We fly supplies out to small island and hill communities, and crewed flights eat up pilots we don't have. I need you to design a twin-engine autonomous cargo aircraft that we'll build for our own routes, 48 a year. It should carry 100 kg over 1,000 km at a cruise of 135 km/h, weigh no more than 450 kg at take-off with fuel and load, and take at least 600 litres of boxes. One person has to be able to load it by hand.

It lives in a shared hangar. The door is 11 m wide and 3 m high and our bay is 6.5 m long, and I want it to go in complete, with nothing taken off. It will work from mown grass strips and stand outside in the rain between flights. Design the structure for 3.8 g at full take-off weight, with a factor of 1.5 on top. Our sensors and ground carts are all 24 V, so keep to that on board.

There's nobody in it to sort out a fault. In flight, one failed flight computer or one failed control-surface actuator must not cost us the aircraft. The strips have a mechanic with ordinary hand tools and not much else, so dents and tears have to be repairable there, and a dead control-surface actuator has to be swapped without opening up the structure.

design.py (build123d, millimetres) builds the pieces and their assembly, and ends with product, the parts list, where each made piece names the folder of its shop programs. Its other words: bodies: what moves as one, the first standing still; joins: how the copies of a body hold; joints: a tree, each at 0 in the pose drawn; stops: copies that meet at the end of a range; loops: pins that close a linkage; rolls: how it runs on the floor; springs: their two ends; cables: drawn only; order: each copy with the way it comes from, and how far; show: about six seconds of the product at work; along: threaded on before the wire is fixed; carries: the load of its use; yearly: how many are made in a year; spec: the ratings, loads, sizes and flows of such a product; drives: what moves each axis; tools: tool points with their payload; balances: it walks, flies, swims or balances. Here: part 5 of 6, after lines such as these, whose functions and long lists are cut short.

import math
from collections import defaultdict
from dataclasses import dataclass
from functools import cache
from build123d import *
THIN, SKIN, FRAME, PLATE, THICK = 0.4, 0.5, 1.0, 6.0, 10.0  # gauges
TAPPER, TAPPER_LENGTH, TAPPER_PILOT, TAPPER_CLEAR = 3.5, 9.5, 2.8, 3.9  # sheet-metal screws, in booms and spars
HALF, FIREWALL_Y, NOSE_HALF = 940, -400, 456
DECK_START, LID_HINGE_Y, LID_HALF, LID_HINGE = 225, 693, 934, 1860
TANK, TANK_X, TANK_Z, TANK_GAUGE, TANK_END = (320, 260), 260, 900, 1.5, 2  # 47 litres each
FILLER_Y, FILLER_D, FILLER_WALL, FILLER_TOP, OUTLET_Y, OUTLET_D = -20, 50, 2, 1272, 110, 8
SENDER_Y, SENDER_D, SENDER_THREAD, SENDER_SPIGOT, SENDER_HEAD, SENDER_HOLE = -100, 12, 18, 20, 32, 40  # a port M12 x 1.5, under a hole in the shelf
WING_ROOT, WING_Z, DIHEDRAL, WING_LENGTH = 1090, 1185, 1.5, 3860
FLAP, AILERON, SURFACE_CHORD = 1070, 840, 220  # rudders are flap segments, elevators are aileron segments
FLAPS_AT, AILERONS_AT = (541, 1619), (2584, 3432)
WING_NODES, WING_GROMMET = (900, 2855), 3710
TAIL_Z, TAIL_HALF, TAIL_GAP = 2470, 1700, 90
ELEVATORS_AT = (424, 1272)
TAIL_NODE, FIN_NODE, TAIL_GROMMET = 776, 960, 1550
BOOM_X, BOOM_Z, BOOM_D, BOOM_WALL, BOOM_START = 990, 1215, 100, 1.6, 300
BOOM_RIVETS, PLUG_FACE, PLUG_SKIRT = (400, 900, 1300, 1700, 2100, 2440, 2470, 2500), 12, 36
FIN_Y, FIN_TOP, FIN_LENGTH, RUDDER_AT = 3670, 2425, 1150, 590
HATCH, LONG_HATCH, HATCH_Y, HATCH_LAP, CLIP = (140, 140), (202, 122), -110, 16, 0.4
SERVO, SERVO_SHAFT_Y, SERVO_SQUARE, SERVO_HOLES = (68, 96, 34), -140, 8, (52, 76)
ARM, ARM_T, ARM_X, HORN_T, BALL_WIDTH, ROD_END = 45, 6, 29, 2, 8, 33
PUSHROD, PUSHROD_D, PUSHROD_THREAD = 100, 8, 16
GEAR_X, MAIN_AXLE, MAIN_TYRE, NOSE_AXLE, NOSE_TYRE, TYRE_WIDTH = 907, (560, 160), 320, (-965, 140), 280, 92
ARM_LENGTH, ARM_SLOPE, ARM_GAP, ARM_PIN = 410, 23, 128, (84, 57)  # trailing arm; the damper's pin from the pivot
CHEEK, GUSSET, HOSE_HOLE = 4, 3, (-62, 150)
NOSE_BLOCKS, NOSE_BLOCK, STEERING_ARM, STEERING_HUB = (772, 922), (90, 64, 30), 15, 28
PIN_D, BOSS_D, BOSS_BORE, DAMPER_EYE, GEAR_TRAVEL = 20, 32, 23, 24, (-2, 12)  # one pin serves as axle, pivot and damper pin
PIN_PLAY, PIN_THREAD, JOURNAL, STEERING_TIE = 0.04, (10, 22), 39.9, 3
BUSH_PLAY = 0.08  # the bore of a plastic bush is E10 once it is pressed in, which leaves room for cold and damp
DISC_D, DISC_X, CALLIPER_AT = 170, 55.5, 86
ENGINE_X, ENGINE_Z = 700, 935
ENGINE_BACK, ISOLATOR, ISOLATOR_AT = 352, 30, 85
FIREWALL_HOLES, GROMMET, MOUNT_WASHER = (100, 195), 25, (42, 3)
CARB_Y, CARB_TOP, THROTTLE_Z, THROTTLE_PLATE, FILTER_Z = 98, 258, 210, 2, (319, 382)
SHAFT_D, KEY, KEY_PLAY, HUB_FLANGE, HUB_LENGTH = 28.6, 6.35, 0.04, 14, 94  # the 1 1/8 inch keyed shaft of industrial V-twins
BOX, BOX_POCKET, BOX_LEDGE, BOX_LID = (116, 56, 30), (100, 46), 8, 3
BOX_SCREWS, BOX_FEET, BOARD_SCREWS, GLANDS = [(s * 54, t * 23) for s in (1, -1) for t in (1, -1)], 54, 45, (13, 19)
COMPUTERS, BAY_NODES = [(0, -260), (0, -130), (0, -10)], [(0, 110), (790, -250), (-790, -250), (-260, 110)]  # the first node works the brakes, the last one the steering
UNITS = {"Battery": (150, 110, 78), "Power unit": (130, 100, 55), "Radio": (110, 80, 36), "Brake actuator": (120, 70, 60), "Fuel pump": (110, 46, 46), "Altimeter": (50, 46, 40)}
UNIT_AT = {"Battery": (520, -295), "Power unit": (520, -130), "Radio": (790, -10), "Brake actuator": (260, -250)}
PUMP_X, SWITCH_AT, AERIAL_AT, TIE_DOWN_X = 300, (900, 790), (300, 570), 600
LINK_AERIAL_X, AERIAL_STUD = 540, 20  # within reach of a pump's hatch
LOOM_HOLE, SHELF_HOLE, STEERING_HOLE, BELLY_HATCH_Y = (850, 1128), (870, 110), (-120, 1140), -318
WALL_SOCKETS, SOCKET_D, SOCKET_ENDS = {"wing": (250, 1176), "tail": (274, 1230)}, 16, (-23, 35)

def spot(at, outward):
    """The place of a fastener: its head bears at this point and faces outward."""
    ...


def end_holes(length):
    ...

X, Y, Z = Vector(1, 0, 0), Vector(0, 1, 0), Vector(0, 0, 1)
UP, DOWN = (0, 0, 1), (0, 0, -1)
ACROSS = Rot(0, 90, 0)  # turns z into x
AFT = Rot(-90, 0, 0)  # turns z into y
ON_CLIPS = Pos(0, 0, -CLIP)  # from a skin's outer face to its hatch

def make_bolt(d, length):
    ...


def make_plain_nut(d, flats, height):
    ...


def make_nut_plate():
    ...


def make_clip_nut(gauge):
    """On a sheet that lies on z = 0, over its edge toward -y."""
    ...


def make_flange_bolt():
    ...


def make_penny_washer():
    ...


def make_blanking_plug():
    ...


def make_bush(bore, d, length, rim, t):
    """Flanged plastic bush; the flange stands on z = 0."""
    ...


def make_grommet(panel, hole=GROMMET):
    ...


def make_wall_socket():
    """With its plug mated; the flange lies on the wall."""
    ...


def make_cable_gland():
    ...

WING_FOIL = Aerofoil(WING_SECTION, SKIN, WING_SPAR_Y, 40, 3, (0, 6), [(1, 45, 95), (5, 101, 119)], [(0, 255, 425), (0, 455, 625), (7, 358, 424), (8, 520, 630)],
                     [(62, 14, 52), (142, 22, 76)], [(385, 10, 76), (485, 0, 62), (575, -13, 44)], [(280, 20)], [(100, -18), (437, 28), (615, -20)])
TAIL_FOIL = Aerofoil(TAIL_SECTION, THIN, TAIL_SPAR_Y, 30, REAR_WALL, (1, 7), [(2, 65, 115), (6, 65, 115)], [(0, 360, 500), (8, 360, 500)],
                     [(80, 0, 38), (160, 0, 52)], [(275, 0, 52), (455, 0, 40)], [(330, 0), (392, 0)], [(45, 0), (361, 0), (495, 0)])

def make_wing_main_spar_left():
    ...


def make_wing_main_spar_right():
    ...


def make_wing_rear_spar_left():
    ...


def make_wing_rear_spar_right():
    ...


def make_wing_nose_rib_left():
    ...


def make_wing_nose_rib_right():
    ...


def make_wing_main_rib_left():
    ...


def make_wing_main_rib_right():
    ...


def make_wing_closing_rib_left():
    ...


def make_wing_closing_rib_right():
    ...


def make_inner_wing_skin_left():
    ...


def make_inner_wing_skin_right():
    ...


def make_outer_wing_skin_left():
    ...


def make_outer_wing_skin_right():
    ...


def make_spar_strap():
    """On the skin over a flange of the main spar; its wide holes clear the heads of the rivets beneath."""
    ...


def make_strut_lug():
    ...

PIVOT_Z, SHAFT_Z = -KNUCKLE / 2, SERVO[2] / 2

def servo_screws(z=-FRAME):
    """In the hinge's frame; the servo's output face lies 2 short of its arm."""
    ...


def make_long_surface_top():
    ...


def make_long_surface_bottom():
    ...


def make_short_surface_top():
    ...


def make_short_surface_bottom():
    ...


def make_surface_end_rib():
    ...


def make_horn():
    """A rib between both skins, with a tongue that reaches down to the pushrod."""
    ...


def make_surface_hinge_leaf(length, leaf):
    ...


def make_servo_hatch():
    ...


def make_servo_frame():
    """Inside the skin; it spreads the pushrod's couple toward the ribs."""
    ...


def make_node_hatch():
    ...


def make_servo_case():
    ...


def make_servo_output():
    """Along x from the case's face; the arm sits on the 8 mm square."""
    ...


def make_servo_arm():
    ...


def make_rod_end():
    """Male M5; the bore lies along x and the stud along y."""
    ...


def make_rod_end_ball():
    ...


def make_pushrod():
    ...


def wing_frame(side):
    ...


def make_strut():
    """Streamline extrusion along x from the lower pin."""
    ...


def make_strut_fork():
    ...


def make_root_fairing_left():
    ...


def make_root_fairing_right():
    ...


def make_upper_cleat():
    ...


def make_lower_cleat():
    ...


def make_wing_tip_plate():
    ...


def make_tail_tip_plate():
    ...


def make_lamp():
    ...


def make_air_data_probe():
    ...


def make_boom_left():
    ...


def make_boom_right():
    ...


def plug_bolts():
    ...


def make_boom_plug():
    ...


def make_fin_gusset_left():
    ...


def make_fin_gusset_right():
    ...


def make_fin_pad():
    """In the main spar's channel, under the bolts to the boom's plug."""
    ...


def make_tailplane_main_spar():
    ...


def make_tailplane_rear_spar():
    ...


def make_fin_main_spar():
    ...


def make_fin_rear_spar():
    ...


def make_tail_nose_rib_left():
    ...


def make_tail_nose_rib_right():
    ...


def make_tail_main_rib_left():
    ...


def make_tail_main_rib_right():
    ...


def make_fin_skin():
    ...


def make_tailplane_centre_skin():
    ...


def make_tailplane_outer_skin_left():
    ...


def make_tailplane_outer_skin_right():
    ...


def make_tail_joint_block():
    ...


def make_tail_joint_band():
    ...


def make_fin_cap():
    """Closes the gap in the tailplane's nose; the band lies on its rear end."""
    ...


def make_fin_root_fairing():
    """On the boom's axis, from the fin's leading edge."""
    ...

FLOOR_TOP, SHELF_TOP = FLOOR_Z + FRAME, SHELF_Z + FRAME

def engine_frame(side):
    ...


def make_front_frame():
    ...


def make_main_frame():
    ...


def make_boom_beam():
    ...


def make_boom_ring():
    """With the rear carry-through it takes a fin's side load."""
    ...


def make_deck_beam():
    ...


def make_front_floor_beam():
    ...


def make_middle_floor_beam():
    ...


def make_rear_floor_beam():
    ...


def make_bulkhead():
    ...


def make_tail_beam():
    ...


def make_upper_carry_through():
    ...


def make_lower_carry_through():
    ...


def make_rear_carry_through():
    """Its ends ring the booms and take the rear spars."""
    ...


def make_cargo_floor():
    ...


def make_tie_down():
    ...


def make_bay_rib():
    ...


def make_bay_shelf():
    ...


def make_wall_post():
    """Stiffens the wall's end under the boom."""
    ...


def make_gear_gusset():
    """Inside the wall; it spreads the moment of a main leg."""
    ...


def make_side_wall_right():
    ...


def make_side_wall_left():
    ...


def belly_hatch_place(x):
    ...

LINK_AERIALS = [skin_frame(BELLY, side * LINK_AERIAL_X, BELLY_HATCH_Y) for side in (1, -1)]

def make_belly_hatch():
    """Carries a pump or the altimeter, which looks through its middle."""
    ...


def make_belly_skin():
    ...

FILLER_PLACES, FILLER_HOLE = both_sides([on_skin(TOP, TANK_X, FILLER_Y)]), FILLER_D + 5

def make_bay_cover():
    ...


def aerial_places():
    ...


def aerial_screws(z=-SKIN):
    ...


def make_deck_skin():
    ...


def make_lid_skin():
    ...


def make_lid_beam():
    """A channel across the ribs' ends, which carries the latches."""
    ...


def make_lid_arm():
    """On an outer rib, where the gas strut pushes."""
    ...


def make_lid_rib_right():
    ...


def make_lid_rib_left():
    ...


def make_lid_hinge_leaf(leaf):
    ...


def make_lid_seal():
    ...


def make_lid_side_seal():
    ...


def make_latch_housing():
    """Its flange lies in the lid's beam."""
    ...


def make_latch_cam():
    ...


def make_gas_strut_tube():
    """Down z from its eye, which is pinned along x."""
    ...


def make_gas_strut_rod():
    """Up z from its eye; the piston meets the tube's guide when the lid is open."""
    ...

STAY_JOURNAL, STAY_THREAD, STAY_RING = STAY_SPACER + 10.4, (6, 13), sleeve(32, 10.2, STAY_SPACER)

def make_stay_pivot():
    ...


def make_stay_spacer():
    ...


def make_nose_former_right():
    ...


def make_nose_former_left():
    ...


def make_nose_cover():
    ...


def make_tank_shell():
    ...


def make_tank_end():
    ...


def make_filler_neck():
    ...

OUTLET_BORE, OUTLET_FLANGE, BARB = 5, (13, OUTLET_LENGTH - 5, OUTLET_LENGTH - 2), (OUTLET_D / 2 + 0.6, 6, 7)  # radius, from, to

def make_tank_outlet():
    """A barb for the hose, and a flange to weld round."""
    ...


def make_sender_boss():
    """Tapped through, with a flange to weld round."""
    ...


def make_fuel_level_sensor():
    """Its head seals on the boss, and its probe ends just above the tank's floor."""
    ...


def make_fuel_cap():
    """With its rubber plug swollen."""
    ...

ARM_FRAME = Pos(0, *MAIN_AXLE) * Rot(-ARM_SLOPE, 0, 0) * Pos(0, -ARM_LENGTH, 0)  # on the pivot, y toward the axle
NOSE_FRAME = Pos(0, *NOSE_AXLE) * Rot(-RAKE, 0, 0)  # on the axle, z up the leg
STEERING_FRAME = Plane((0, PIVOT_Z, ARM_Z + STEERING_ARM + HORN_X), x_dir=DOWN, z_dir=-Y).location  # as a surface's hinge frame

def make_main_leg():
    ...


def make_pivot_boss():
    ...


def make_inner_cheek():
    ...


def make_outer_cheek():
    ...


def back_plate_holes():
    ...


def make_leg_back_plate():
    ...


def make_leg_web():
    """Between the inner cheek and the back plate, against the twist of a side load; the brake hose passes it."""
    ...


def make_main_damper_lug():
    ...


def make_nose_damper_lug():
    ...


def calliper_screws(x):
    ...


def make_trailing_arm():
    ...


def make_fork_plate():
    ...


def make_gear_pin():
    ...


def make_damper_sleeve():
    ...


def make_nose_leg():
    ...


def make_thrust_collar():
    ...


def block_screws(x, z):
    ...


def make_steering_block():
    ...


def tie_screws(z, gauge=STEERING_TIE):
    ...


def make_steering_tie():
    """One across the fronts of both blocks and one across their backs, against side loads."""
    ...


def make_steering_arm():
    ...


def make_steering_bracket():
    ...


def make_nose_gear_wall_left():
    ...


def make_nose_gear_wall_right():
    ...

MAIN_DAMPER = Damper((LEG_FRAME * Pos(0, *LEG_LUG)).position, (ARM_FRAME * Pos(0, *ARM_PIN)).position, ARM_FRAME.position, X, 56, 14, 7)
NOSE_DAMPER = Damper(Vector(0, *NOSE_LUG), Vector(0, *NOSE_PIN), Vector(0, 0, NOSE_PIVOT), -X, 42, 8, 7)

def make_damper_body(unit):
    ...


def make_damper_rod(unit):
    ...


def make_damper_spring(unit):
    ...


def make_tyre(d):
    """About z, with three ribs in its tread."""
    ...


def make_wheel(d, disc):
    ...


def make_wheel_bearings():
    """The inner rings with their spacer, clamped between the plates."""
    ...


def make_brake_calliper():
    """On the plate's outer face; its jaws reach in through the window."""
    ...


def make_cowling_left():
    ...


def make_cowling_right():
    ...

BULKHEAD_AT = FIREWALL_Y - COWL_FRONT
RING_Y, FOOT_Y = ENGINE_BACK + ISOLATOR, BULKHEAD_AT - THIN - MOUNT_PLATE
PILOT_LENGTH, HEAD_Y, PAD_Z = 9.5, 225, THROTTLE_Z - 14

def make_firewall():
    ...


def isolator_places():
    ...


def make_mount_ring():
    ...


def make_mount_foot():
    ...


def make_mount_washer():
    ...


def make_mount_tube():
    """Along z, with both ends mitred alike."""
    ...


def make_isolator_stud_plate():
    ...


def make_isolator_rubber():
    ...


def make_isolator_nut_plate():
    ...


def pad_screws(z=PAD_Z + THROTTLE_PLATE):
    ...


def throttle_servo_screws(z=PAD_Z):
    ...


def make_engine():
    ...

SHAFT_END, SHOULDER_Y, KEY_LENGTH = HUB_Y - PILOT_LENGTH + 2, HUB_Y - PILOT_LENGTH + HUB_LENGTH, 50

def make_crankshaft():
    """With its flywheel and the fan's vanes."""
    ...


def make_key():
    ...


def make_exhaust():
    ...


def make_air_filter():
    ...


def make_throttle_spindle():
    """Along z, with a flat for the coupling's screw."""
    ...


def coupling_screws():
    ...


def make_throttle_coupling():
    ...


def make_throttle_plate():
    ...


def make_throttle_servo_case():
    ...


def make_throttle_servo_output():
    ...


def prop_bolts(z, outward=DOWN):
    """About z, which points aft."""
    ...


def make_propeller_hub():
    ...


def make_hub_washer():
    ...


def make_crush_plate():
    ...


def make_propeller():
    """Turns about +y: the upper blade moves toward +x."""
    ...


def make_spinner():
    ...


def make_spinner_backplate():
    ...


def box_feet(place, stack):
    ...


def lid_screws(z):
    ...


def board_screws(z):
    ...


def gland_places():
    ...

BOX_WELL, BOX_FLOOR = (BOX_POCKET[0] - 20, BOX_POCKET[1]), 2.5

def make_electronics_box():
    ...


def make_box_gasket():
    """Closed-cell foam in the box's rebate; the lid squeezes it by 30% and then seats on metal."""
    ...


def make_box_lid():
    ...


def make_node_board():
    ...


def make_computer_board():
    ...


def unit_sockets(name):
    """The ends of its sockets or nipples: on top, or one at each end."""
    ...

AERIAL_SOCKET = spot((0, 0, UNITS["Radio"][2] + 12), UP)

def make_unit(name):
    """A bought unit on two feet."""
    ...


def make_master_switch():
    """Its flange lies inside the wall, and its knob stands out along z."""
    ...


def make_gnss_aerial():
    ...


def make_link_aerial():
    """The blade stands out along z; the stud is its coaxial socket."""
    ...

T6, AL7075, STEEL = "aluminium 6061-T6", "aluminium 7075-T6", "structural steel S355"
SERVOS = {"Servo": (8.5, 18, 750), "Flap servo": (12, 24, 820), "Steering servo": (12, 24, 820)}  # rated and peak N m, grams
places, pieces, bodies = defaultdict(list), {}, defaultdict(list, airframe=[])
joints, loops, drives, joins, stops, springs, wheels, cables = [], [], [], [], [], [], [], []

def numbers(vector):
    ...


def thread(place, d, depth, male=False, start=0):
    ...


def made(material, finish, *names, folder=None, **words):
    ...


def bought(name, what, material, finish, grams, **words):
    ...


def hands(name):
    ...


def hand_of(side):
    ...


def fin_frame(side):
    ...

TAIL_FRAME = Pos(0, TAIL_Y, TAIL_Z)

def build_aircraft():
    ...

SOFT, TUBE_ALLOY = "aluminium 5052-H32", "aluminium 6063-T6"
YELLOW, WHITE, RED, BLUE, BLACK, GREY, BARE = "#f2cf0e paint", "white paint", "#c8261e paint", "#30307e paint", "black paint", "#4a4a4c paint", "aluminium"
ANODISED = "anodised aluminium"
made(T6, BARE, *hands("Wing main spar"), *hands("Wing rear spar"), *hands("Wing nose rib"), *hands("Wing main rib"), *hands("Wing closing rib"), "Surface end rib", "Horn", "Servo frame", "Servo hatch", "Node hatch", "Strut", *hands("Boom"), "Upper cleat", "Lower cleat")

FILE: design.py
made(T6, BARE, "Tailplane main spar", "Tailplane rear spar", "Fin main spar", "Fin rear spar", *hands("Tail nose rib"), *hands("Tail main rib"), "Tail joint block")
made(T6, BARE, "Front frame", "Main frame", "Boom beam", "Deck beam", "Front floor beam", "Middle floor beam", "Rear floor beam", "Bulkhead", "Tail beam", "Cargo floor", "Bay shelf", "Bay rib")
made(T6, BARE, *hands("Lid rib"), "Lid beam", "Lid arm", *hands("Nose former"), *hands("Nose gear wall"), "Steering tie", "Steering bracket", "Steering arm", "Throttle plate", "Stay spacer", "Damper sleeve", "Crush plate")
made(AL7075, ANODISED, "Strut lug", "Strut fork", "Upper carry-through", "Lower carry-through", "Rear carry-through", "Boom ring", "Gear gusset", "Fin pad", "Mount washer")
made(T6, YELLOW, *hands("Inner wing skin"), *hands("Outer wing skin"), "Spar strap")
made(T6, RED, "Fin skin", *hands("Fin gusset"), "Tailplane centre skin", *hands("Tailplane outer skin"), "Tail joint band")
made(T6, WHITE, *hands("Side wall"), "Wall post")

made(T6, BLUE, "Belly skin", "Belly hatch", "Bay cover", "Deck skin", "Lid skin", "Nose cover")
made(T6, GREY, "Wing tip plate", "Tail tip plate")
for role, size, top, bottom in (("Flap", "long", YELLOW, WHITE), ("Aileron", "short", YELLOW, WHITE), ("Rudder", "long", RED, RED), ("Elevator", "short", RED, RED)):
    made(T6, top, role + " top skin", folder=size + "_surface_top")
    made(T6, bottom, role + " bottom skin", folder=size + "_surface_bottom")
made("PC V0", YELLOW, *hands("Cowling"))
made("ASA", "white plastic", *hands("Root fairing"))
made("PA12", WHITE, "Fin cap")
made("PA12", "light grey paint", "Fin root fairing")
made(SOFT, BARE, "Tank shell", "Tank end", "Spinner backplate")
made(SOFT, WHITE, "Spinner")
made(TUBE_ALLOY, BARE, "Filler neck")
made(T6, BARE, "Tank outlet")
made(T6, BARE, "Sender boss", threads=[{**thread(Pos(0, 0, SENDER_THREAD), SENDER_D, SENDER_THREAD + 2), "pitch": 1.5}])
made("stainless steel 304", "stainless steel", "Firewall")
made(STEEL, BLACK, "Main leg", "Pivot boss", "Main damper lug", "Inner cheek", "Outer cheek", "Leg web", "Mount ring", "Mount tube", "Mount foot")
made(STEEL, GREY, "Nose leg", "Nose damper lug", "Thrust collar")
made(STEEL, "zinc steel", "Hub washer")
made(AL7075, BLACK, "Fork plate")
made(T6, "black anodised aluminium", "Box lid")
made("foam", "black rubber", "Box gasket")
made("FR4", "green", "Node board", "Computer board")
made(STEEL, BLACK, "Leg back plate", threads=[thread(p, 10, THICK) for p in back_plate_holes()])
made(AL7075, BLACK, "Trailing arm", threads=[thread(p, 6, THICK) for p in calliper_screws(THICK / 2)])
made("stainless steel 420", "stainless steel", "Gear pin", threads=[thread(p, *PIN_THREAD) for p in end_holes(ARM_GAP)])
made("stainless steel 303", "stainless steel", "Stay pivot", threads=[thread(spot((0, 0, 0), DOWN), *STAY_THREAD)])
made(AL7075, ANODISED, "Servo arm", threads=[thread(Pos(ARM_T, 0, -ARM) * ACROSS, 5, ARM_T)])
made(T6, BARE, "Pushrod", threads=[thread(p, 5, PUSHROD_THREAD) for p in end_holes(PUSHROD)])
made(T6, BARE, "Boom plug", threads=[thread(p, 8, PLUG_FACE + 2) for p in plug_bolts()])
made(T6, BARE, "Steering block", threads=[thread(p, 8, 16) for p in block_screws(NOSE_BLOCK[0] / 2, 0)] + [thread(p, 6, 11) for p in tie_screws(0, 0)])
made(T6, BARE, "Throttle coupling", threads=[thread(p, 4, 4) for p in coupling_screws()])
made(AL7075, ANODISED, "Propeller hub", threads=[thread(p, 8, HUB_FLANGE) for p in prop_bolts(PILOT_LENGTH)])
made(T6, "black anodised aluminium", "Electronics box", threads=[thread(p, d, depth) for spots, d, depth in ((lid_screws(BOX[2]), 3, 7), (board_screws(BOX_LEDGE), 3, 5), (box_feet(Location(), 0), 4, 9)) for p in spots]
     + [{**thread(p, 12, 8), "pitch": 1.5} for p in gland_places()])

# ---- Bought pieces
pieces["Tapping screw"], pieces["Jam nut"] = {"bought": f"TAPPING {TAPPER}x{TAPPER_LENGTH}"}, {"bought": "ISO4035 M5"}
bought("Nut plate", "self-locking nut M4 on a 14 mm base for bonding", "stainless steel", "stainless steel", 1.6, threads=[thread(Pos(0, 0, 4.6), 4, 4.6)])
for gauge in (THIN, SKIN):
    bought(f"Clip nut {gauge} mm", f"self-locking clip nut M4 for {gauge} mm sheet, 8 from the edge", "spring steel", "zinc steel", 1.7, threads=[thread(Pos(0, 0, gauge + 4.4), 4, 4.4)])
bought("Weld nut", "hexagon weld nut M10, DIN 929", "mild steel", BLACK, 11, threads=[thread(Pos(0, 0, 8), 10, 8)])
bought("Flange bolt, thread lock", "hex flange bolt M5 x 10, class 8.8, zinc plated, DIN 6921", "steel, class 8.8", "zinc steel", 4.2, threads=[thread(Location(), 5, 10, True, 1.6)])
bought("Penny washer", "large or penny washer M6, 30 x 1.5, zinc steel", "mild steel", "zinc steel", 7.9)
GLAND_THREAD = [{**thread(Location(), 12, 8, True), "pitch": 1.5}]
bought("Cable gland", "cable gland M12 x 1.5 with a venting membrane, IP68", "PA6", "black plastic", 4, threads=GLAND_THREAD)  # the boxes breathe through them, and the barometers read the air
bought("Blanking plug", "blanking plug M12 x 1.5 with its sealing ring, IP68", "PA6", "black plastic", 1.8, threads=GLAND_THREAD)
pieces["Hub bolt, thread lock"] = {"bought": "ISO4017 M10x30"}  # it only holds the hub on; the key carries the torque
for size, length in (("Long", FLAP - 40), ("Short", AILERON - 40), ("Lid", LID_HINGE)):
    for leaf, grams in (("fixed", 0.11), ("moving", 0.093)):
        bought(f"{size} hinge {leaf} leaf", f"aluminium piano hinge 50 x 1.2, {length} long", TUBE_ALLOY, BARE, round(grams * length))
for kind, (torque, _, grams) in SERVOS.items():
    what = f"brushless servo actuator 24 V, {torque} N m, IP67, with spur gearbox and magnetic encoder"
    bought(kind + " case", what, "aluminium", "black anodised aluminium", grams, threads=[thread(p, 4, 10) for p in servo_screws(0)])
    bought(kind + " output", what, "hardened steel", "steel", 28, threads=[thread(Pos(1.8 + ARM_T, 0, 0) * ACROSS, 5, 12)])
SMALL_SERVO = "brushless servo actuator 24 V, 0.8 N m, IP67, with magnetic encoder"
bought("Throttle servo case", SMALL_SERVO, "aluminium", "black anodised aluminium", 120, threads=[thread(p, 4, 8) for p in throttle_servo_screws(PAD_Z + THROTTLE_PLATE)])
bought("Throttle servo output", SMALL_SERVO, "hardened steel", "steel", 10)
bought("Rod end", "aircraft ball joint end M5, lined, 16 mm eye", "zinc steel", "zinc steel", 9, threads=[thread(Pos(0, ROD_END, 0) * AFT, 5, 20, True)])
bought("Rod end ball", "aircraft ball joint end M5, lined, 16 mm eye", "bearing steel", "chrome", 3.8)
ENGINE = "air-cooled V-twin petrol engine 630 cc, 18.6 kW at 3600 rpm, with starter, 20 A alternator, crank speed encoder and exhaust"
bought("Engine", ENGINE, "aluminium", GREY, 27000, threads=[thread(p, 10, 32) for p in isolator_places()] + [thread(p, 4, 10) for p in pad_screws(PAD_Z)])
bought("Crankshaft", ENGINE, "steel", "steel", 8000, threads=[thread(spot((0, SHAFT_END, 0), -Y), 10, 30)])
bought("Exhaust", ENGINE, "stainless steel", "stainless steel", 2200)
bought("Throttle spindle", ENGINE, "brass", "brass", 24)
bought("Air filter", "round air filter 100 x 63 on a 44 mm neck, with hose clip", "aluminium", BLACK, 350)
bought("Key", "square key 6.35 x 50", "steel C45", "steel", 16)
bought("Propeller", "two-blade propeller 1280 x 800, left-hand tractor, carbon over wood", "carbon fibre", BLACK, 1500)  # on the flywheel's end it turns anticlockwise, seen from behind
BUFFER = "rubber buffer mount 50 x 30 M10, stud 28 mm and tapped hole"
bought("Isolator stud plate", BUFFER, "zinc steel", "zinc steel", 54.5, threads=[thread(Location(), 10, 28, True)])
bought("Isolator rubber", BUFFER, "rubber, 55 shore a", "black", 55, flexible=True)
bought("Isolator nut plate", BUFFER, "zinc steel", "zinc steel", 42.4, threads=[thread(Pos(0, 0, ISOLATOR), 10, 9)])
for kind, what, tyre, wheel in (("Main", "aircraft wheel 320 x 92 with sealed ball bearings, tyre and 170 mm brake disc", 1350, 1500), ("Nose", "aircraft wheel 280 x 92 with sealed ball bearings and tyre", 1080, 950)):
    bought(kind + " tyre", what, "rubber", "black rubber", tyre)
    bought(kind + " wheel", what, "aluminium", GREY, wheel)
    bought(kind + " wheel bearings", what, "steel", "steel", 300)
for kind, what, body, rod, spring in (("Main", "coil-over damper 246 long, 400 N/mm, preload 3 kN", 330, 220, 1500), ("Nose", "coil-over damper 172 long, 100 N/mm, preload 0.4 kN", 220, 150, 365)):
    bought(kind + " damper body", what, "aluminium", BLACK, body)
    bought(kind + " damper rod", what, "steel", BLACK, rod)
    bought(kind + " damper spring", what, "spring steel", GREY, spring)
bought("Brake calliper", "hydraulic brake calliper, 80 N m on a 170 mm disc", "aluminium", BLACK, 180)
bought("Pivot bush", "flanged plain bush 20 x 23 x 21.5, flange 30, plastic", "filled pa6 with solid lubricant", "dark grey plastic", 3.8)
bought("Steering bush", "flanged plain bush 40 x 44 x 30, flange 52, plastic", "filled pa6 with solid lubricant", "dark grey plastic", 13.2)
bought("Gas strut tube", "gas strut 8/18 with 10 mm eyes, 485 long, 250 N", "steel", BLACK, 160)
bought("Gas strut rod", "gas strut 8/18 with 10 mm eyes, 485 long, 250 N", "steel", "chrome", 120)
bought("Latch housing", "quarter-turn latch with detent, 42 mm cam", "zinc", "zinc steel", 42)
bought("Latch cam", "quarter-turn latch with detent, 42 mm cam", "zinc steel", "zinc steel", 46)
bought("Lid seal", "self-adhesive EPDM foam tape 12 x 6", "foam", "black rubber", 20)
bought("Lid side seal", "self-adhesive EPDM wiper lip, 1.5 thick", "rubber EPDM", "black rubber", 62, flexible=True)
bought("Tie-down", "cargo tie-down loop, 1 kN", "stainless steel", "stainless steel", 29)
for panel in (1, 2, 3, 4):
    bought(f"Grommet {panel} mm", f"push-in rubber grommet, 19 mm bore, for a 25 mm hole in a {panel} mm panel", "rubber", "black rubber", round(2 + 0.25 * panel, 1))
bought("Filler grommet", "rubber grommet, 49 mm bore, for a 55 mm hole", "rubber NBR", "black rubber", 5)
bought("Wall socket", "sealed keyed panel connector M16, 6 poles, 13 A, with its plug", "aluminium", "black anodised aluminium", 28, threads=[{**thread(Location(), 12, 10, True), "d": SOCKET_D, "pitch": 1.5}])
bought("Socket nut", "thin panel nut M16 x 1.5", "brass", "nickel", 4.9, threads=[{**thread(Pos(0, 0, 4), 12, 4), "d": SOCKET_D, "pitch": 1.5}])
bought("Altimeter", "laser height sensor for landing, 24 V 3 W, IP67", "aluminium", "black anodised aluminium", 130)
bought("Fuel cap", "vented fuel cap with expanding plug for a 46 mm neck", "rubber NBR", BLUE, 70)
bought("Navigation lamp left", "red LED navigation lamp 24 V 5 W", "PC", "#b01818 plastic", 75)
bought("Navigation lamp right", "green LED navigation lamp 24 V 5 W", "PC", "#188040 plastic", 75)
bought("Strobe lamp", "white LED strobe lamp 24 V 8 W", "PC", "light grey plastic", 75)
bought("Air data probe", "heated pitot-static probe with air data sensor node and a switched lamp output, 24 V 15 W", "aluminium", BARE, 110)
bought("GNSS aerial", "GNSS receiver with aerial and magnetometer, 24 V 1 W", "PC", "dark grey plastic", 95, threads=[thread(p, 4, 9) for p in aerial_screws(0)])
bought("Master switch", "sealed master switch and ignition stop button, 48 V 100 A", "PA6-GF30", "white plastic", 95, threads=[thread(spot((0, y, 0), UP), 4, 8) for y in (-26, 26)])
bought("Battery", "LiFePO4 battery 24 V 10 Ah with protection, fuse and thermistor, IP67", "ABS", "black plastic", 2300)
bought("Power unit", "alternator regulator and fused power distribution unit, 24 V 60 A, IP67", "aluminium", BARE, 900)
bought("Radio", "data link radio with transponder, 24 V 20 W, IP67", "aluminium", BARE, 420)
bought("Link aerial", "blade aerial 0.8 to 2.5 GHz for data link and transponder, on a sealed M16 stud, IP67", "ASA", "black plastic", 60, threads=[{**thread(Location(), 12, 10, True), "d": SOCKET_D, "pitch": 1.5}])
bought("Fuel level sensor", "capacitive fuel level sensor, 270 long, M12 x 1.5 with FKM sealing ring, CAN, 24 V 1 W", "aluminium", "black anodised aluminium", 65, threads=[{**thread(Location(), SENDER_D, SENDER_THREAD, True), "pitch": 1.5}])
bought("Brake actuator", "electro-hydraulic brake pump, two outlets, one of them plugged, 24 V 60 W, IP67", "aluminium", BARE, 950)
bought("Fuel pump", "fuel pump 24 V 20 W with filter and shut-off valve", "aluminium", BARE, 380)

order = build_aircraft()


# Plugs, hose clips and the ties along a run aren't drawn
BUS, SERVO_LEAD, PAIR, COAX, HEAVY, FUEL_HOSE, BRAKE_HOSE = 6, 5, 4, 4, 8, 12, 5  # diameters
LOW, HIGH, HIGHEST = SHELF_TOP + GLANDS[1], 1184, 1199  # the levels at which cables cross the equipment bay
LINK_X = BOX[0] / 2 + 46
SEATS = {"bus": (-3.5, 3.5), "servo": (5, 0), "lamp": (-2.5, -4.5)}  # side by side in the ribs' grommets


def cable(d, corners, moving=None):
    """moving: (body, count) if the last corners ride on another body."""
    points, (body, count) = [Vector(p) for p in corners], moving or ("airframe", 0)
    on = ["airframe"] * (len(points) - count) + [body] * count
    ways = [(b - a).normalized() for a, b in zip(points, points[1:])]
    room = [(b - a).length * (0.95 if k in (0, len(ways) - 1) else 0.48) for k, (a, b) in enumerate(zip(points, points[1:]))]
    through = [(on[0], points[0], ways[0])]
    for k in range(1, len(ways)):
        reach = min(4 * d * max(math.tan(math.radians(ways[k - 1].get_angle(ways[k]) / 2)), 0.4), room[k - 1], room[k])
        through += [(on[k], points[k] - ways[k - 1] * reach, ways[k - 1]), (on[k], points[k] + ways[k] * reach, ways[k])]
    through.append((on[-1], points[-1], ways[-1]))
    cables.append({"d": d, "finish": "black rubber", "through": [[name, numbers(point), numbers(ahead)] for name, point, ahead in through]})


def placed(frame, points, side=1):
    return [(frame * Pos(side * x, y, z)).position for x, y, z in points]


def sided(points, side):
    return placed(Location(), points, side)


def from_gland(box, end, bus, out=LINK_X):
    """From the board's plug out through a gland of a box on the shelf."""
    return [(box[0] + end * x, box[1] + (GLANDS[0] if bus else -GLANDS[0]), LOW) for x in (BOX_WELL[0] / 2 - 2, out)]


def lane(foil, x, seat):
    return x, *(at + off for at, off in zip(foil.cable_holes[0], SEATS[seat]))


def from_node(foil, x, end, seat):
    """From the board's plug of a node forward into the lane; the bend is slack for lowering the hatch."""
    gland, out = (-GLANDS[0], LINK_X) if seat == "bus" else (GLANDS[0], LINK_X + 9)
    return [tuple((foil.hinge * ON_CLIPS * Pos(x + end * u, HATCH_Y + gland, GLANDS[1])).position) for u in (BOX_WELL[0] / 2 - 2, out)] + [lane(foil, x + end * out, seat)]


def servo_socket(x=0, out=0):
    """In the hinge's frame."""
    return Pos(x + ARM_X - 2 - SERVO[0] / 2, HATCH_Y - SERVO[1] / 2 - out, SHAFT_Z)


def servo_lead(frame, foil, node, surface, side=1):
    end, (x, y, z) = math.copysign(1, surface - node), (foil.hinge * servo_socket(side * surface)).position
    _, lane_y, _ = leaves = lane(foil, x - side * end * 90, "servo")
    cable(SERVO_LEAD, placed(frame, from_node(foil, node, end, "servo"), side) + placed(frame, [leaves, (x, lane_y, z), (x, y, z)]))


def socket(name, k, rise=0):
    """A point over a socket of a unit on the left of the shelf."""
    return tuple((Pos(*UNIT_AT[name], SHELF_TOP) * unit_sockets(name)[k] * Pos(0, 0, rise)).position)


def from_power(k, z, x):
    """Up from a socket of the power unit, and across the bay to x."""
    x0, y, top = socket("Power unit", k)
    return [(x0, y, top), (x0, y, z), (x, y, z)]


def at_wall(name, x):
    return (x, *WALL_SOCKETS[name])


def in_loom(s, t, y):
    return LOOM_HOLE[0] + 4.2 * s, y, LOOM_HOLE[1] + 4.2 * t


def wire_wing(side):
    frame, foil, (inner, outer), tip = wing_frame(side), WING_FOIL, WING_NODES, WING_LENGTH + FRAME
    (probe_y, probe_z, _), (lamp_y, lamp_z, _) = foil.nose_holes
    web_z = foil.middle(foil.spar_flats, foil.spar_y)
    from_plug = sided([at_wall("wing", HALF + SOCKET_ENDS[1] + out) for out in (0, 25)], side)
    cable(BUS, from_plug + placed(frame, [lane(foil, -40, "bus")] + from_node(foil, inner, -1, "bus")[::-1], side))
    cable(BUS, placed(frame, from_node(foil, inner, 1, "bus") + from_node(foil, outer, -1, "bus")[::-1], side))
    to_probe = [lane(foil, WING_GROMMET, "bus"), (WING_GROMMET, lamp_y, web_z), (WING_GROMMET, probe_y - 3, probe_z), (tip, probe_y - 3, probe_z)]
    cable(BUS, placed(frame, from_node(foil, outer, 1, "bus") + to_probe, side))
    cable(PAIR, placed(frame, [(tip, probe_y + 4, probe_z), (tip - 60, probe_y + 4, probe_z), (tip - 60, lamp_y, lamp_z), (tip, lamp_y, lamp_z)], side))
    for node, surfaces in zip(WING_NODES, (FLAPS_AT, AILERONS_AT)):
        for surface in surfaces:
            servo_lead(frame, foil, node, surface, side)


def wire_tail(side):
    fin, foil, (y, z) = fin_frame(side), TAIL_FOIL, WALL_SOCKETS["tail"]
    (first, _), (second, _) = foil.cable_holes
    lamp_y, top = foil.nose_holes[1][0], FIN_TOP - TAIL_Z
    up_the_fin = lambda seat, aft: [lane(foil, 330, seat), (70, second + aft, SEATS[seat][1]), (top - SEATS[seat][1], second + aft, 0)]
    in_boom = [at_wall("tail", HALF + SOCKET_ENDS[1]), (BOOM_X + 12, y, z), (BOOM_X, BOOM_START + 60, BOOM_Z)]
    cable(BUS, sided(in_boom, side) + placed(fin, [(FIN_TOP - BOOM_Z, first, 0)] + from_node(foil, FIN_NODE, 1, "bus")[::-1]))
    cable(BUS, placed(fin, from_node(foil, FIN_NODE, -1, "bus") + up_the_fin("bus", -5.5)) + placed(TAIL_FRAME, from_node(foil, TAIL_NODE, 1, "bus")[::-1], side))
    turning_back = from_node(foil, FIN_NODE, 1, "lamp")[:2] + [(FIN_NODE + LINK_X + 9, first, -16), lane(foil, FIN_NODE, "lamp")]
    to_strobe = [lane(foil, BOOM_X + 120, "lamp"), lane(foil, TAIL_GROMMET, "lamp"), (TAIL_GROMMET, lamp_y, 0), (TAIL_HALF + FRAME, lamp_y, 0)]
    cable(PAIR, placed(fin, turning_back + up_the_fin("lamp", 0)) + placed(TAIL_FRAME, to_strobe, side))
    servo_lead(fin, foil, FIN_NODE, RUDDER_AT)
    for surface in ELEVATORS_AT:
        servo_lead(TAIL_FRAME, foil, TAIL_NODE, surface, side)


def wire_engine(side):
    frame, node, (fuel_z, loom_z) = engine_frame(side), BAY_NODES[1], FIREWALL_HOLES
    through = lambda z, behind: placed(frame, [(0, BULKHEAD_AT + behind, z), (0, BULKHEAD_AT - 65, z)])
    cable(HEAVY, sided(from_power(0, HIGH, ENGINE_X), side) + through(loom_z - 4, 80) + placed(frame, [(40, ENGINE_BACK + 110, 0), (40, ENGINE_BACK, 0)]))
    to_servo = [(30, RING_Y, 232), (40, CARB_Y + 110, 232), (85, CARB_Y + 55, THROTTLE_Z), (85, CARB_Y + 27, THROTTLE_Z)]
    cable(SERVO_LEAD, sided(from_gland(node, -1, False) + [(node[0] - LINK_X, -310, 1140)], side) + through(loom_z + 5, 45) + placed(frame, to_servo))
    pump = lambda k, out: tuple((belly_hatch_place(PUMP_X) * ON_CLIPS * unit_sockets("Fuel pump")[k] * Pos(0, 0, out)).position)
    outlet = TANK_Z - TANK[1] / 2 - OUTLET_FLANGE[2]
    cable(FUEL_HOSE, sided([(TANK_X, OUTLET_Y, outlet), (TANK_X, OUTLET_Y, outlet - 70), pump(0, 80), pump(0, 0)], side))
    to_carburettor = [(-12, ENGINE_BACK + 90, 220), (-12, CARB_Y + 23, 220)]
    cable(FUEL_HOSE, sided([pump(1, 0), pump(1, 100)], side) + through(fuel_z, 120) + placed(frame, to_carburettor))
    hole_x, hole_y = SHELF_HOLE[0], SHELF_HOLE[1] - 4
    over_pump = [tuple((belly_hatch_place(PUMP_X) * ON_CLIPS * Pos(0, 0, UNITS["Fuel pump"][2] + up)).position) for up in (40, 0)]
    to_pump = [(922, 30, LOW), (922, hole_y, 1125), (hole_x, hole_y, 1125), (hole_x, hole_y, 1000), (600, -200, 735)] + over_pump
    cable(PAIR, sided(from_gland(node, 1, False, 922 - node[0]) + to_pump, side))


def wire_bay(side):
    node, inside = BAY_NODES[1], HALF + SOCKET_ENDS[0]
    run = lambda d, corners: cable(d, sided(corners, side))
    x, y, top = socket("Power unit", 5)
    run(HEAVY, [socket("Battery", 0), socket("Battery", 0, 29), (x, y, socket("Battery", 0, 29)[2]), (x, y, top)])
    run(BUS, from_power(1, HIGH, 905) + [(905, -185, LOW)] + from_gland(node, 1, True, 905 - node[0])[::-1])
    run(BUS, from_gland(node, -1, True, LINK_X + 8) + [socket("Radio", 1, 45), socket("Radio", 1)])
    for name, lead, t in (("wing", from_power(2, HIGH, 846), 1), ("tail", from_power(3, HIGH, 820) + [(820, 40, 1140)], -1)):
        run(BUS, lead + [in_loom(-1, t, 130), in_loom(-1, t, WALL_SOCKETS[name][0]), at_wall(name, in_loom(-1, t, 0)[0]), at_wall(name, inside)])
    to_switch = [(912, 420, 1100), (912, 420, SWITCH_AT[1]), (912, SWITCH_AT[0] - 18, SWITCH_AT[1])]
    run(SERVO_LEAD, from_power(6, HIGHEST, 866) + [in_loom(1, 1, 90), in_loom(1, 1, 330)] + to_switch)
    to_aerial = [tuple((aerial_places()[0] * Pos(0, 0, z)).position) for z in (-40, 0)]
    run(PAIR, [socket("Radio", 0), socket("Radio", 0, 22), in_loom(1, -1, 70), in_loom(1, -1, 340), (760, 480, 1200)] + to_aerial)
    from_radio = [tuple((Pos(*UNIT_AT["Radio"], SHELF_TOP + up) * AERIAL_SOCKET).position) for up in (0, 30)]
    to_blade = [tuple((LINK_AERIALS[0] * Pos(0, 0, -AERIAL_STUD - up)).position) for up in (40, 0)]
    hole = SHELF_HOLE[0] - 6, SHELF_HOLE[1]
    run(COAX, from_radio + [(from_radio[0][0], hole[1], 1112), (*hole, 1112), (*hole, 930), (620, -250, 705)] + to_blade)
    run(PAIR, from_power(7, HIGH, TANK_X) + [(TANK_X, SENDER_Y, TANK_Z + TANK[1] / 2 + SENDER_THREAD + SENDER_HEAD)])


def pipe_brake(side):
    hole_x, hole_y, inboard = SHELF_HOLE[0], SHELF_HOLE[1] + 4, GEAR_X - ARM_GAP / 2 - THICK - 16
    (x, y, _), web_x, web_y = socket("Brake actuator", 0, 60), GEAR_X + HOSE_HOLE[0], HOSE_HOLE[1]
    down = [(hole_x, y, 1168), (880, -150, 1145), (880, 40, 1145), (hole_x, hole_y, 1145), (hole_x, hole_y, 1000), (web_x, web_y, 760), (web_x, web_y, 560), (inboard + 8, 180, 400)]
    along_arm = placed(ARM_FRAME, [(inboard, 60, -10), (inboard, ARM_LENGTH - CALLIPER_AT - 60, 0), (inboard, ARM_LENGTH - CALLIPER_AT - 16, 0)], side)
    from_pump = [socket("Brake actuator", 0), socket("Brake actuator", 0, 20), (x, y, 1168)]
    cable(BRAKE_HOSE, sided(from_pump + down, side) + along_arm, (hand_of(side) + " trailing arm", len(along_arm)))


def wire_computers():
    """One bus from power unit to power unit, through all three computers, the brakes' node and the steering's."""
    chain, node, helm = COMPUTERS + BAY_NODES[:1], BAY_NODES[0], BAY_NODES[-1]
    cable(BUS, from_power(4, HIGH, LINK_X) + [(LINK_X, -195, LOW)] + from_gland(chain[0], 1, True)[::-1])
    for first, second, end in zip(chain, chain[1:], (-1, 1, -1)):
        start, stop = from_gland(first, end, True), from_gland(second, end, True)
        cable(BUS, start + [(end * LINK_X, y, LOW + 26) for y in (start[1][1] + 42, stop[1][1] - 42)] + stop[::-1])
    for first, second, end in zip(COMPUTERS, COMPUTERS[1:], (-1, 1)):  # serial links for the vote; the last port is plugged
        cable(PAIR, from_gland(first, end, False, LINK_X + 9) + from_gland(second, end, False, LINK_X + 9)[::-1])
    cable(BUS, from_gland(helm, 1, True) + [(helm[0] + LINK_X, 130, 1170), (20, 174, 1140), (LINK_X, 174, LOW)] + from_gland(node, 1, True)[::-1])
    cable(BUS, sided(from_power(4, HIGH, LINK_X - helm[0]), -1) + from_gland(helm, -1, True)[::-1])
    x, z = STEERING_HOLE
    to_servo = [(NOSE_FRAME * STEERING_FRAME * servo_socket(out=out)).position for out in (40, 0)]
    y = helm[1] - GLANDS[0]
    cable(SERVO_LEAD, from_gland(helm, 1, False) + [(helm[0] + LINK_X, y, 1165), (x, y, 1165), (x, 40, z), (x, FIREWALL_Y - 50, z)] + to_servo)
    x, y = UNIT_AT["Brake actuator"]
    to_brake = from_gland(node, 1, False, 111) + [(111, 50, 1150), (111, -110, 1150), (x, -150, 1130), (x, y + UNITS["Brake actuator"][1] / 2, 1130)]
    for side in (1, -1):
        cable(SERVO_LEAD, sided(to_brake, side))
    to_altimeter = [(belly_hatch_place(0) * ON_CLIPS * unit_sockets("Altimeter")[0] * Pos(0, 0, out)).position for out in (40, 0)]
    cable(PAIR, from_gland(chain[0], 1, False) + [(LINK_X, BELLY_HATCH_Y, 1125), (0, BELLY_HATCH_Y, 1125), (0, BELLY_HATCH_Y, 900)] + to_altimeter)
    half = from_node(TAIL_FOIL, TAIL_NODE, -1, "bus")
    cable(BUS, placed(TAIL_FRAME, half) + placed(TAIL_FRAME, half[::-1], -1))  # closes the tail's ring


wire_computers()
for wire in (wire_bay, wire_engine, wire_wing, wire_tail, pipe_brake):
    wire(1)
    wire(-1)


def copies(name, piece):
    return [piece.moved(place) for place in places[name]]


if __name__ == "__main__":
    assembly = Compound(children=[
        *copies("Main frame", make_main_frame()),  # Main frame
        *copies("Grommet 1 mm", make_grommet(1)),  # Grommet 1 mm
        *copies("Lower carry-through", make_lower_carry_through()),  # Lower carry-through
        *copies("Tank shell", make_tank_shell()),  # Tank shell
        *copies("Filler neck", make_filler_neck()),  # Filler neck
        *copies("Tank outlet", make_tank_outlet()),  # Tank outlet
        *copies("Tank end", make_tank_end()),  # Tank end
        *copies("Bay shelf", make_bay_shelf()),  # Bay shelf
        *copies("Bay rib", make_bay_rib()),  # Bay rib
        *copies("Electronics box", make_electronics_box()),  # Electronics box
        *copies("Cable gland", make_cable_gland()),  # Cable gland
        *copies("Computer board", make_computer_board()),  # Computer board
        *copies("Box gasket", make_box_gasket()),  # Box gasket
        *copies("Box lid", make_box_lid()),  # Box lid
        *copies("Blanking plug", make_blanking_plug()),  # Blanking plug
        *copies("Node board", make_node_board()),  # Node board
        *copies("Battery", make_unit("Battery")),  # Battery
        *copies("Power unit", make_unit("Power unit")),  # Power unit
        *copies("Radio", make_unit("Radio")),  # Radio
        *copies("Brake actuator", make_unit("Brake actuator")),  # Brake actuator
        *copies("Upper carry-through", make_upper_carry_through()),  # Upper carry-through
        *copies("Front frame", make_front_frame()),  # Front frame
        *copies("Grommet 2 mm", make_grommet(2)),  # Grommet 2 mm
        *copies("Side wall left", make_side_wall_left()),  # Side wall left
        *copies("Gear gusset", make_gear_gusset()),  # Gear gusset
        *copies("Wall post", make_wall_post()),  # Wall post
        *copies("Front floor beam", make_front_floor_beam()),  # Front floor beam
        *copies("Middle floor beam", make_middle_floor_beam()),  # Middle floor beam
        *copies("Rear floor beam", make_rear_floor_beam()),  # Rear floor beam
        *copies("Bulkhead", make_bulkhead()),  # Bulkhead
        *copies("Tail beam", make_tail_beam()),  # Tail beam
        *copies("Boom beam", make_boom_beam()),  # Boom beam
        *copies("Boom ring", make_boom_ring()),  # Boom ring
        *copies("Deck beam", make_deck_beam()),  # Deck beam
        *copies("Rear carry-through", make_rear_carry_through()),  # Rear carry-through
        *copies("Side wall right", make_side_wall_right()),  # Side wall right
        *copies("Firewall", make_firewall()),  # Firewall
        *copies("Nut plate", make_nut_plate()),  # Nut plate
        *copies("Grommet 3 mm", make_grommet(3)),  # Grommet 3 mm
        *copies("Mount ring", make_mount_ring()),  # Mount ring
        *copies("Mount tube", make_mount_tube()),  # Mount tube
        *copies("Mount foot", make_mount_foot()),  # Mount foot
        *copies("Mount washer", make_mount_washer()),  # Mount washer
        *copies("Wall socket", make_wall_socket()),  # Wall socket
        *copies("Socket nut", make_plain_nut(SOCKET_D, 20, 4)),  # Socket nut
        *copies("Nose gear wall left", make_nose_gear_wall_left()),  # Nose gear wall left
        *copies("Nose former left", make_nose_former_left()),  # Nose former left
        *copies("Nose gear wall right", make_nose_gear_wall_right()),  # Nose gear wall right
        *copies("Nose former right", make_nose_former_right()),  # Nose former right
        *copies("Steering block", make_steering_block()),  # Steering block
        *copies("Steering bush", make_bush(40 + BUSH_PLAY, 44, 30, 52, 2)),  # Steering bush
        *copies("Steering tie", make_steering_tie()),  # Steering tie
        *copies("Nose leg", make_nose_leg()),  # Nose leg
        *copies("Pivot boss", make_pivot_boss()),  # Pivot boss
        *copies("Nose damper lug", make_nose_damper_lug()),  # Nose damper lug
        *copies("Thrust collar", make_thrust_collar()),  # Thrust collar
        *copies("Pivot bush", make_bush(PIN_D + BUSH_PLAY, BOSS_BORE, 21.5, 30, 1.5)),  # Pivot bush
        *copies("Steering arm", make_steering_arm()),  # Steering arm
        *copies("Steering servo case", make_servo_case()),  # Steering servo case
        *copies("Steering servo output", make_servo_output()),  # Steering servo output
        *copies("Servo arm", make_servo_arm()),  # Servo arm
        *copies("Flange bolt, thread lock", make_flange_bolt()),  # Flange bolt, thread lock
        *copies("Steering bracket", make_steering_bracket()),  # Steering bracket
        *copies("Pushrod", make_pushrod()),  # Pushrod
        *copies("Jam nut", make_plain_nut(5, 8, 2.5)),  # Jam nut
        *copies("Rod end", make_rod_end()),  # Rod end
        *copies("Rod end ball", make_rod_end_ball()),  # Rod end ball
        *copies("Nose damper body", make_damper_body(NOSE_DAMPER)),  # Nose damper body
        *copies("Nose damper rod", make_damper_rod(NOSE_DAMPER)),  # Nose damper rod
        *copies("Nose damper spring", make_damper_spring(NOSE_DAMPER)),  # Nose damper spring
        *copies("Gear pin", make_gear_pin()),  # Gear pin
        *copies("Damper sleeve", make_damper_sleeve()),  # Damper sleeve
        *copies("Fork plate", make_fork_plate()),  # Fork plate
        *copies("Nose tyre", make_tyre(NOSE_TYRE)),  # Nose tyre
        *copies("Nose wheel", make_wheel(NOSE_TYRE, False)),  # Nose wheel
        *copies("Nose wheel bearings", make_wheel_bearings()),  # Nose wheel bearings
        *copies("Belly skin", make_belly_skin()),  # Belly skin
        *copies("Clip nut 0.5 mm", make_clip_nut(SKIN)),  # Clip nut 0.5 mm
        *copies("Belly hatch", make_belly_hatch()),  # Belly hatch
        *copies("Altimeter", make_unit("Altimeter")),  # Altimeter
        *copies("Fuel pump", make_unit("Fuel pump")),  # Fuel pump
        *copies("Sender boss", make_sender_boss()),  # Sender boss
        *copies("Fuel level sensor", make_fuel_level_sensor()),  # Fuel level sensor
        *copies("Link aerial", make_link_aerial()),  # Link aerial
        *copies("Main leg", make_main_leg()),  # Main leg
        *copies("Outer cheek", make_outer_cheek()),  # Outer cheek
        *copies("Inner cheek", make_inner_cheek()),  # Inner cheek
        *copies("Main damper lug", make_main_damper_lug()),  # Main damper lug
        *copies("Weld nut", make_plain_nut(10, 17, 8)),  # Weld nut
        *copies("Leg back plate", make_leg_back_plate()),  # Leg back plate
        *copies("Leg web", make_leg_web()),  # Leg web
        *copies("Grommet 4 mm", make_grommet(4)),  # Grommet 4 mm
        *copies("Main damper body", make_damper_body(MAIN_DAMPER)),  # Main damper body
        *copies("Main damper rod", make_damper_rod(MAIN_DAMPER)),  # Main damper rod
        *copies("Main damper spring", make_damper_spring(MAIN_DAMPER)),  # Main damper spring
        *copies("Trailing arm", make_trailing_arm()),  # Trailing arm
        *copies("Brake calliper", make_brake_calliper()),  # Brake calliper
        *copies("Main tyre", make_tyre(MAIN_TYRE)),  # Main tyre
        *copies("Main wheel", make_wheel(MAIN_TYRE, True)),  # Main wheel
        *copies("Main wheel bearings", make_wheel_bearings()),  # Main wheel bearings
        *copies("Cargo floor", make_cargo_floor()),  # Cargo floor
        *copies("Tie-down", make_tie_down()),  # Tie-down
        *copies("Master switch", make_master_switch()),  # Master switch
        *copies("Engine", make_engine()),  # Engine
        *copies("Crankshaft", make_crankshaft()),  # Crankshaft
        *copies("Exhaust", make_exhaust()),  # Exhaust
        *copies("Throttle spindle", make_throttle_spindle()),  # Throttle spindle
        *copies("Isolator stud plate", make_isolator_stud_plate()),  # Isolator stud plate
        *copies("Isolator rubber", make_isolator_rubber()),  # Isolator rubber
        *copies("Isolator nut plate", make_isolator_nut_plate()),  # Isolator nut plate
        *copies("Throttle coupling", make_throttle_coupling()),  # Throttle coupling
        *copies("Throttle servo case", make_throttle_servo_case()),  # Throttle servo case
        *copies("Throttle servo output", make_throttle_servo_output()),  # Throttle servo output
        *copies("Throttle plate", make_throttle_plate()),  # Throttle plate
        *copies("Cowling left", make_cowling_left()),  # Cowling left
        *copies("Cowling right", make_cowling_right()),  # Cowling right
        *copies("Air filter", make_air_filter()),  # Air filter

        *copies("Key", make_key()),  # Key
        *copies("Propeller hub", make_propeller_hub()),  # Propeller hub
        *copies("Hub washer", make_hub_washer()),  # Hub washer
        *copies("Hub bolt, thread lock", make_bolt(10, 30)),  # Hub bolt, thread lock
        *copies("Spinner backplate", make_spinner_backplate()),  # Spinner backplate
        *copies("Propeller", make_propeller()),  # Propeller
        *copies("Crush plate", make_crush_plate()),  # Crush plate
        *copies("Spinner", make_spinner()),  # Spinner
        *copies("Boom left", make_boom_left()),  # Boom left
        *copies("Boom plug", make_boom_plug()),  # Boom plug
        *copies("Fin main spar", make_fin_main_spar()),  # Fin main spar
        *copies("Tail nose rib left", make_tail_nose_rib_left()),  # Tail nose rib left
        *copies("Tail nose rib right", make_tail_nose_rib_right()),  # Tail nose rib right
        *copies("Tail main rib left", make_tail_main_rib_left()),  # Tail main rib left
        *copies("Tail main rib right", make_tail_main_rib_right()),  # Tail main rib right
        *copies("Fin rear spar", make_fin_rear_spar()),  # Fin rear spar
        *copies("Servo frame", make_servo_frame()),  # Servo frame
        *copies("Fin skin", make_fin_skin()),  # Fin skin
        *copies("Fin gusset left", make_fin_gusset_left()),  # Fin gusset left
        *copies("Fin gusset right", make_fin_gusset_right()),  # Fin gusset right
        *copies("Clip nut 0.4 mm", make_clip_nut(THIN)),  # Clip nut 0.4 mm
        *copies("Node hatch", make_node_hatch()),  # Node hatch
        *copies("Rudder top skin", make_long_surface_top()),  # Rudder top skin
        *copies("Surface end rib", make_surface_end_rib()),  # Surface end rib
        *copies("Horn", make_horn()),  # Horn
        *copies("Rudder bottom skin", make_long_surface_bottom()),  # Rudder bottom skin
        *copies("Long hinge moving leaf", make_surface_hinge_leaf(FLAP, 1)),  # Long hinge moving leaf
        *copies("Long hinge fixed leaf", make_surface_hinge_leaf(FLAP, -1)),  # Long hinge fixed leaf
        *copies("Servo case", make_servo_case()),  # Servo case
        *copies("Servo output", make_servo_output()),  # Servo output
        *copies("Servo hatch", make_servo_hatch()),  # Servo hatch
        *copies("Fin pad", make_fin_pad()),  # Fin pad
        *copies("Fin root fairing", make_fin_root_fairing()),  # Fin root fairing
        *copies("Boom right", make_boom_right()),  # Boom right
        *copies("Nose cover", make_nose_cover()),  # Nose cover
        *copies("Tailplane main spar", make_tailplane_main_spar()),  # Tailplane main spar
        *copies("Tailplane rear spar", make_tailplane_rear_spar()),  # Tailplane rear spar
        *copies("Tail joint block", make_tail_joint_block()),  # Tail joint block
        *copies("Tailplane centre skin", make_tailplane_centre_skin()),  # Tailplane centre skin
        *copies("Tailplane outer skin left", make_tailplane_outer_skin_left()),  # Tailplane outer skin left
        *copies("Tailplane outer skin right", make_tailplane_outer_skin_right()),  # Tailplane outer skin right
        *copies("Tail tip plate", make_tail_tip_plate()),  # Tail tip plate
        *copies("Strobe lamp", make_lamp()),  # Strobe lamp
        *copies("Elevator top skin", make_short_surface_top()),  # Elevator top skin
        *copies("Elevator bottom skin", make_short_surface_bottom()),  # Elevator bottom skin
        *copies("Short hinge moving leaf", make_surface_hinge_leaf(AILERON, 1)),  # Short hinge moving leaf
        *copies("Short hinge fixed leaf", make_surface_hinge_leaf(AILERON, -1)),  # Short hinge fixed leaf
        *copies("Fin cap", make_fin_cap()),  # Fin cap
        *copies("Tail joint band", make_tail_joint_band()),  # Tail joint band
        *copies("Deck skin", make_deck_skin()),  # Deck skin
        *copies("GNSS aerial", make_gnss_aerial()),  # GNSS aerial
        *copies("Lid seal", make_lid_seal()),  # Lid seal
        *copies("Lid skin", make_lid_skin()),  # Lid skin
        *copies("Lid beam", make_lid_beam()),  # Lid beam
        *copies("Lid rib left", make_lid_rib_left()),  # Lid rib left
        *copies("Lid arm", make_lid_arm()),  # Lid arm
        *copies("Lid side seal", make_lid_side_seal()),  # Lid side seal
        *copies("Latch housing", make_latch_housing()),  # Latch housing
        *copies("Latch cam", make_latch_cam()),  # Latch cam
        *copies("Lid rib right", make_lid_rib_right()),  # Lid rib right
        *copies("Lid hinge moving leaf", make_lid_hinge_leaf(1)),  # Lid hinge moving leaf
        *copies("Lid hinge fixed leaf", make_lid_hinge_leaf(-1)),  # Lid hinge fixed leaf
        *copies("Gas strut rod", make_gas_strut_rod()),  # Gas strut rod
        *copies("Gas strut tube", make_gas_strut_tube()),  # Gas strut tube
        *copies("Stay pivot", make_stay_pivot()),  # Stay pivot
        *copies("Stay spacer", make_stay_spacer()),  # Stay spacer
        *copies("Penny washer", make_penny_washer()),  # Penny washer
        *copies("Bay cover", make_bay_cover()),  # Bay cover
        *copies("Filler grommet", make_grommet(1, FILLER_HOLE)),  # Filler grommet
        *copies("Fuel cap", make_fuel_cap()),  # Fuel cap
        *copies("Wing main spar left", make_wing_main_spar_left()),  # Wing main spar left
        *copies("Wing nose rib left", make_wing_nose_rib_left()),  # Wing nose rib left
        *copies("Wing nose rib right", make_wing_nose_rib_right()),  # Wing nose rib right
        *copies("Wing main rib left", make_wing_main_rib_left()),  # Wing main rib left
        *copies("Wing main rib right", make_wing_main_rib_right()),  # Wing main rib right
        *copies("Wing closing rib left", make_wing_closing_rib_left()),  # Wing closing rib left
        *copies("Wing closing rib right", make_wing_closing_rib_right()),  # Wing closing rib right
        *copies("Wing rear spar left", make_wing_rear_spar_left()),  # Wing rear spar left
        *copies("Strut lug", make_strut_lug()),  # Strut lug
        *copies("Inner wing skin left", make_inner_wing_skin_left()),  # Inner wing skin left
        *copies("Outer wing skin left", make_outer_wing_skin_left()),  # Outer wing skin left
        *copies("Spar strap", make_spar_strap()),  # Spar strap
        *copies("Wing tip plate", make_wing_tip_plate()),  # Wing tip plate
        *copies("Navigation lamp left", make_lamp()),  # Navigation lamp left
        *copies("Air data probe", make_air_data_probe()),  # Air data probe
        *copies("Flap top skin", make_long_surface_top()),  # Flap top skin
        *copies("Flap bottom skin", make_long_surface_bottom()),  # Flap bottom skin
        *copies("Flap servo case", make_servo_case()),  # Flap servo case
        *copies("Flap servo output", make_servo_output()),  # Flap servo output
        *copies("Aileron top skin", make_short_surface_top()),  # Aileron top skin
        *copies("Aileron bottom skin", make_short_surface_bottom()),  # Aileron bottom skin
        *copies("Strut", make_strut()),  # Strut
        *copies("Strut fork", make_strut_fork()),  # Strut fork
        *copies("Lower cleat", make_lower_cleat()),  # Lower cleat
        *copies("Upper cleat", make_upper_cleat()),  # Upper cleat
        *copies("Root fairing left", make_root_fairing_left()),  # Root fairing left
        *copies("Wing main spar right", make_wing_main_spar_right()),  # Wing main spar right
        *copies("Wing rear spar right", make_wing_rear_spar_right()),  # Wing rear spar right
        *copies("Inner wing skin right", make_inner_wing_skin_right()),  # Inner wing skin right
        *copies("Outer wing skin right", make_outer_wing_skin_right()),  # Outer wing skin right
        *copies("Navigation lamp right", make_lamp()),  # Navigation lamp right
        *copies("Root fairing right", make_root_fairing_right()),  # Root fairing right
        *copies("Bolt M6x12", make_bolt(6, 12)),  # Bolt M6x12
        *copies("Bolt M8x16", make_bolt(8, 16)),  # Bolt M8x16
        *copies("Bolt M8x16, thread lock", make_bolt(8, 16)),  # Bolt M8x16, thread lock
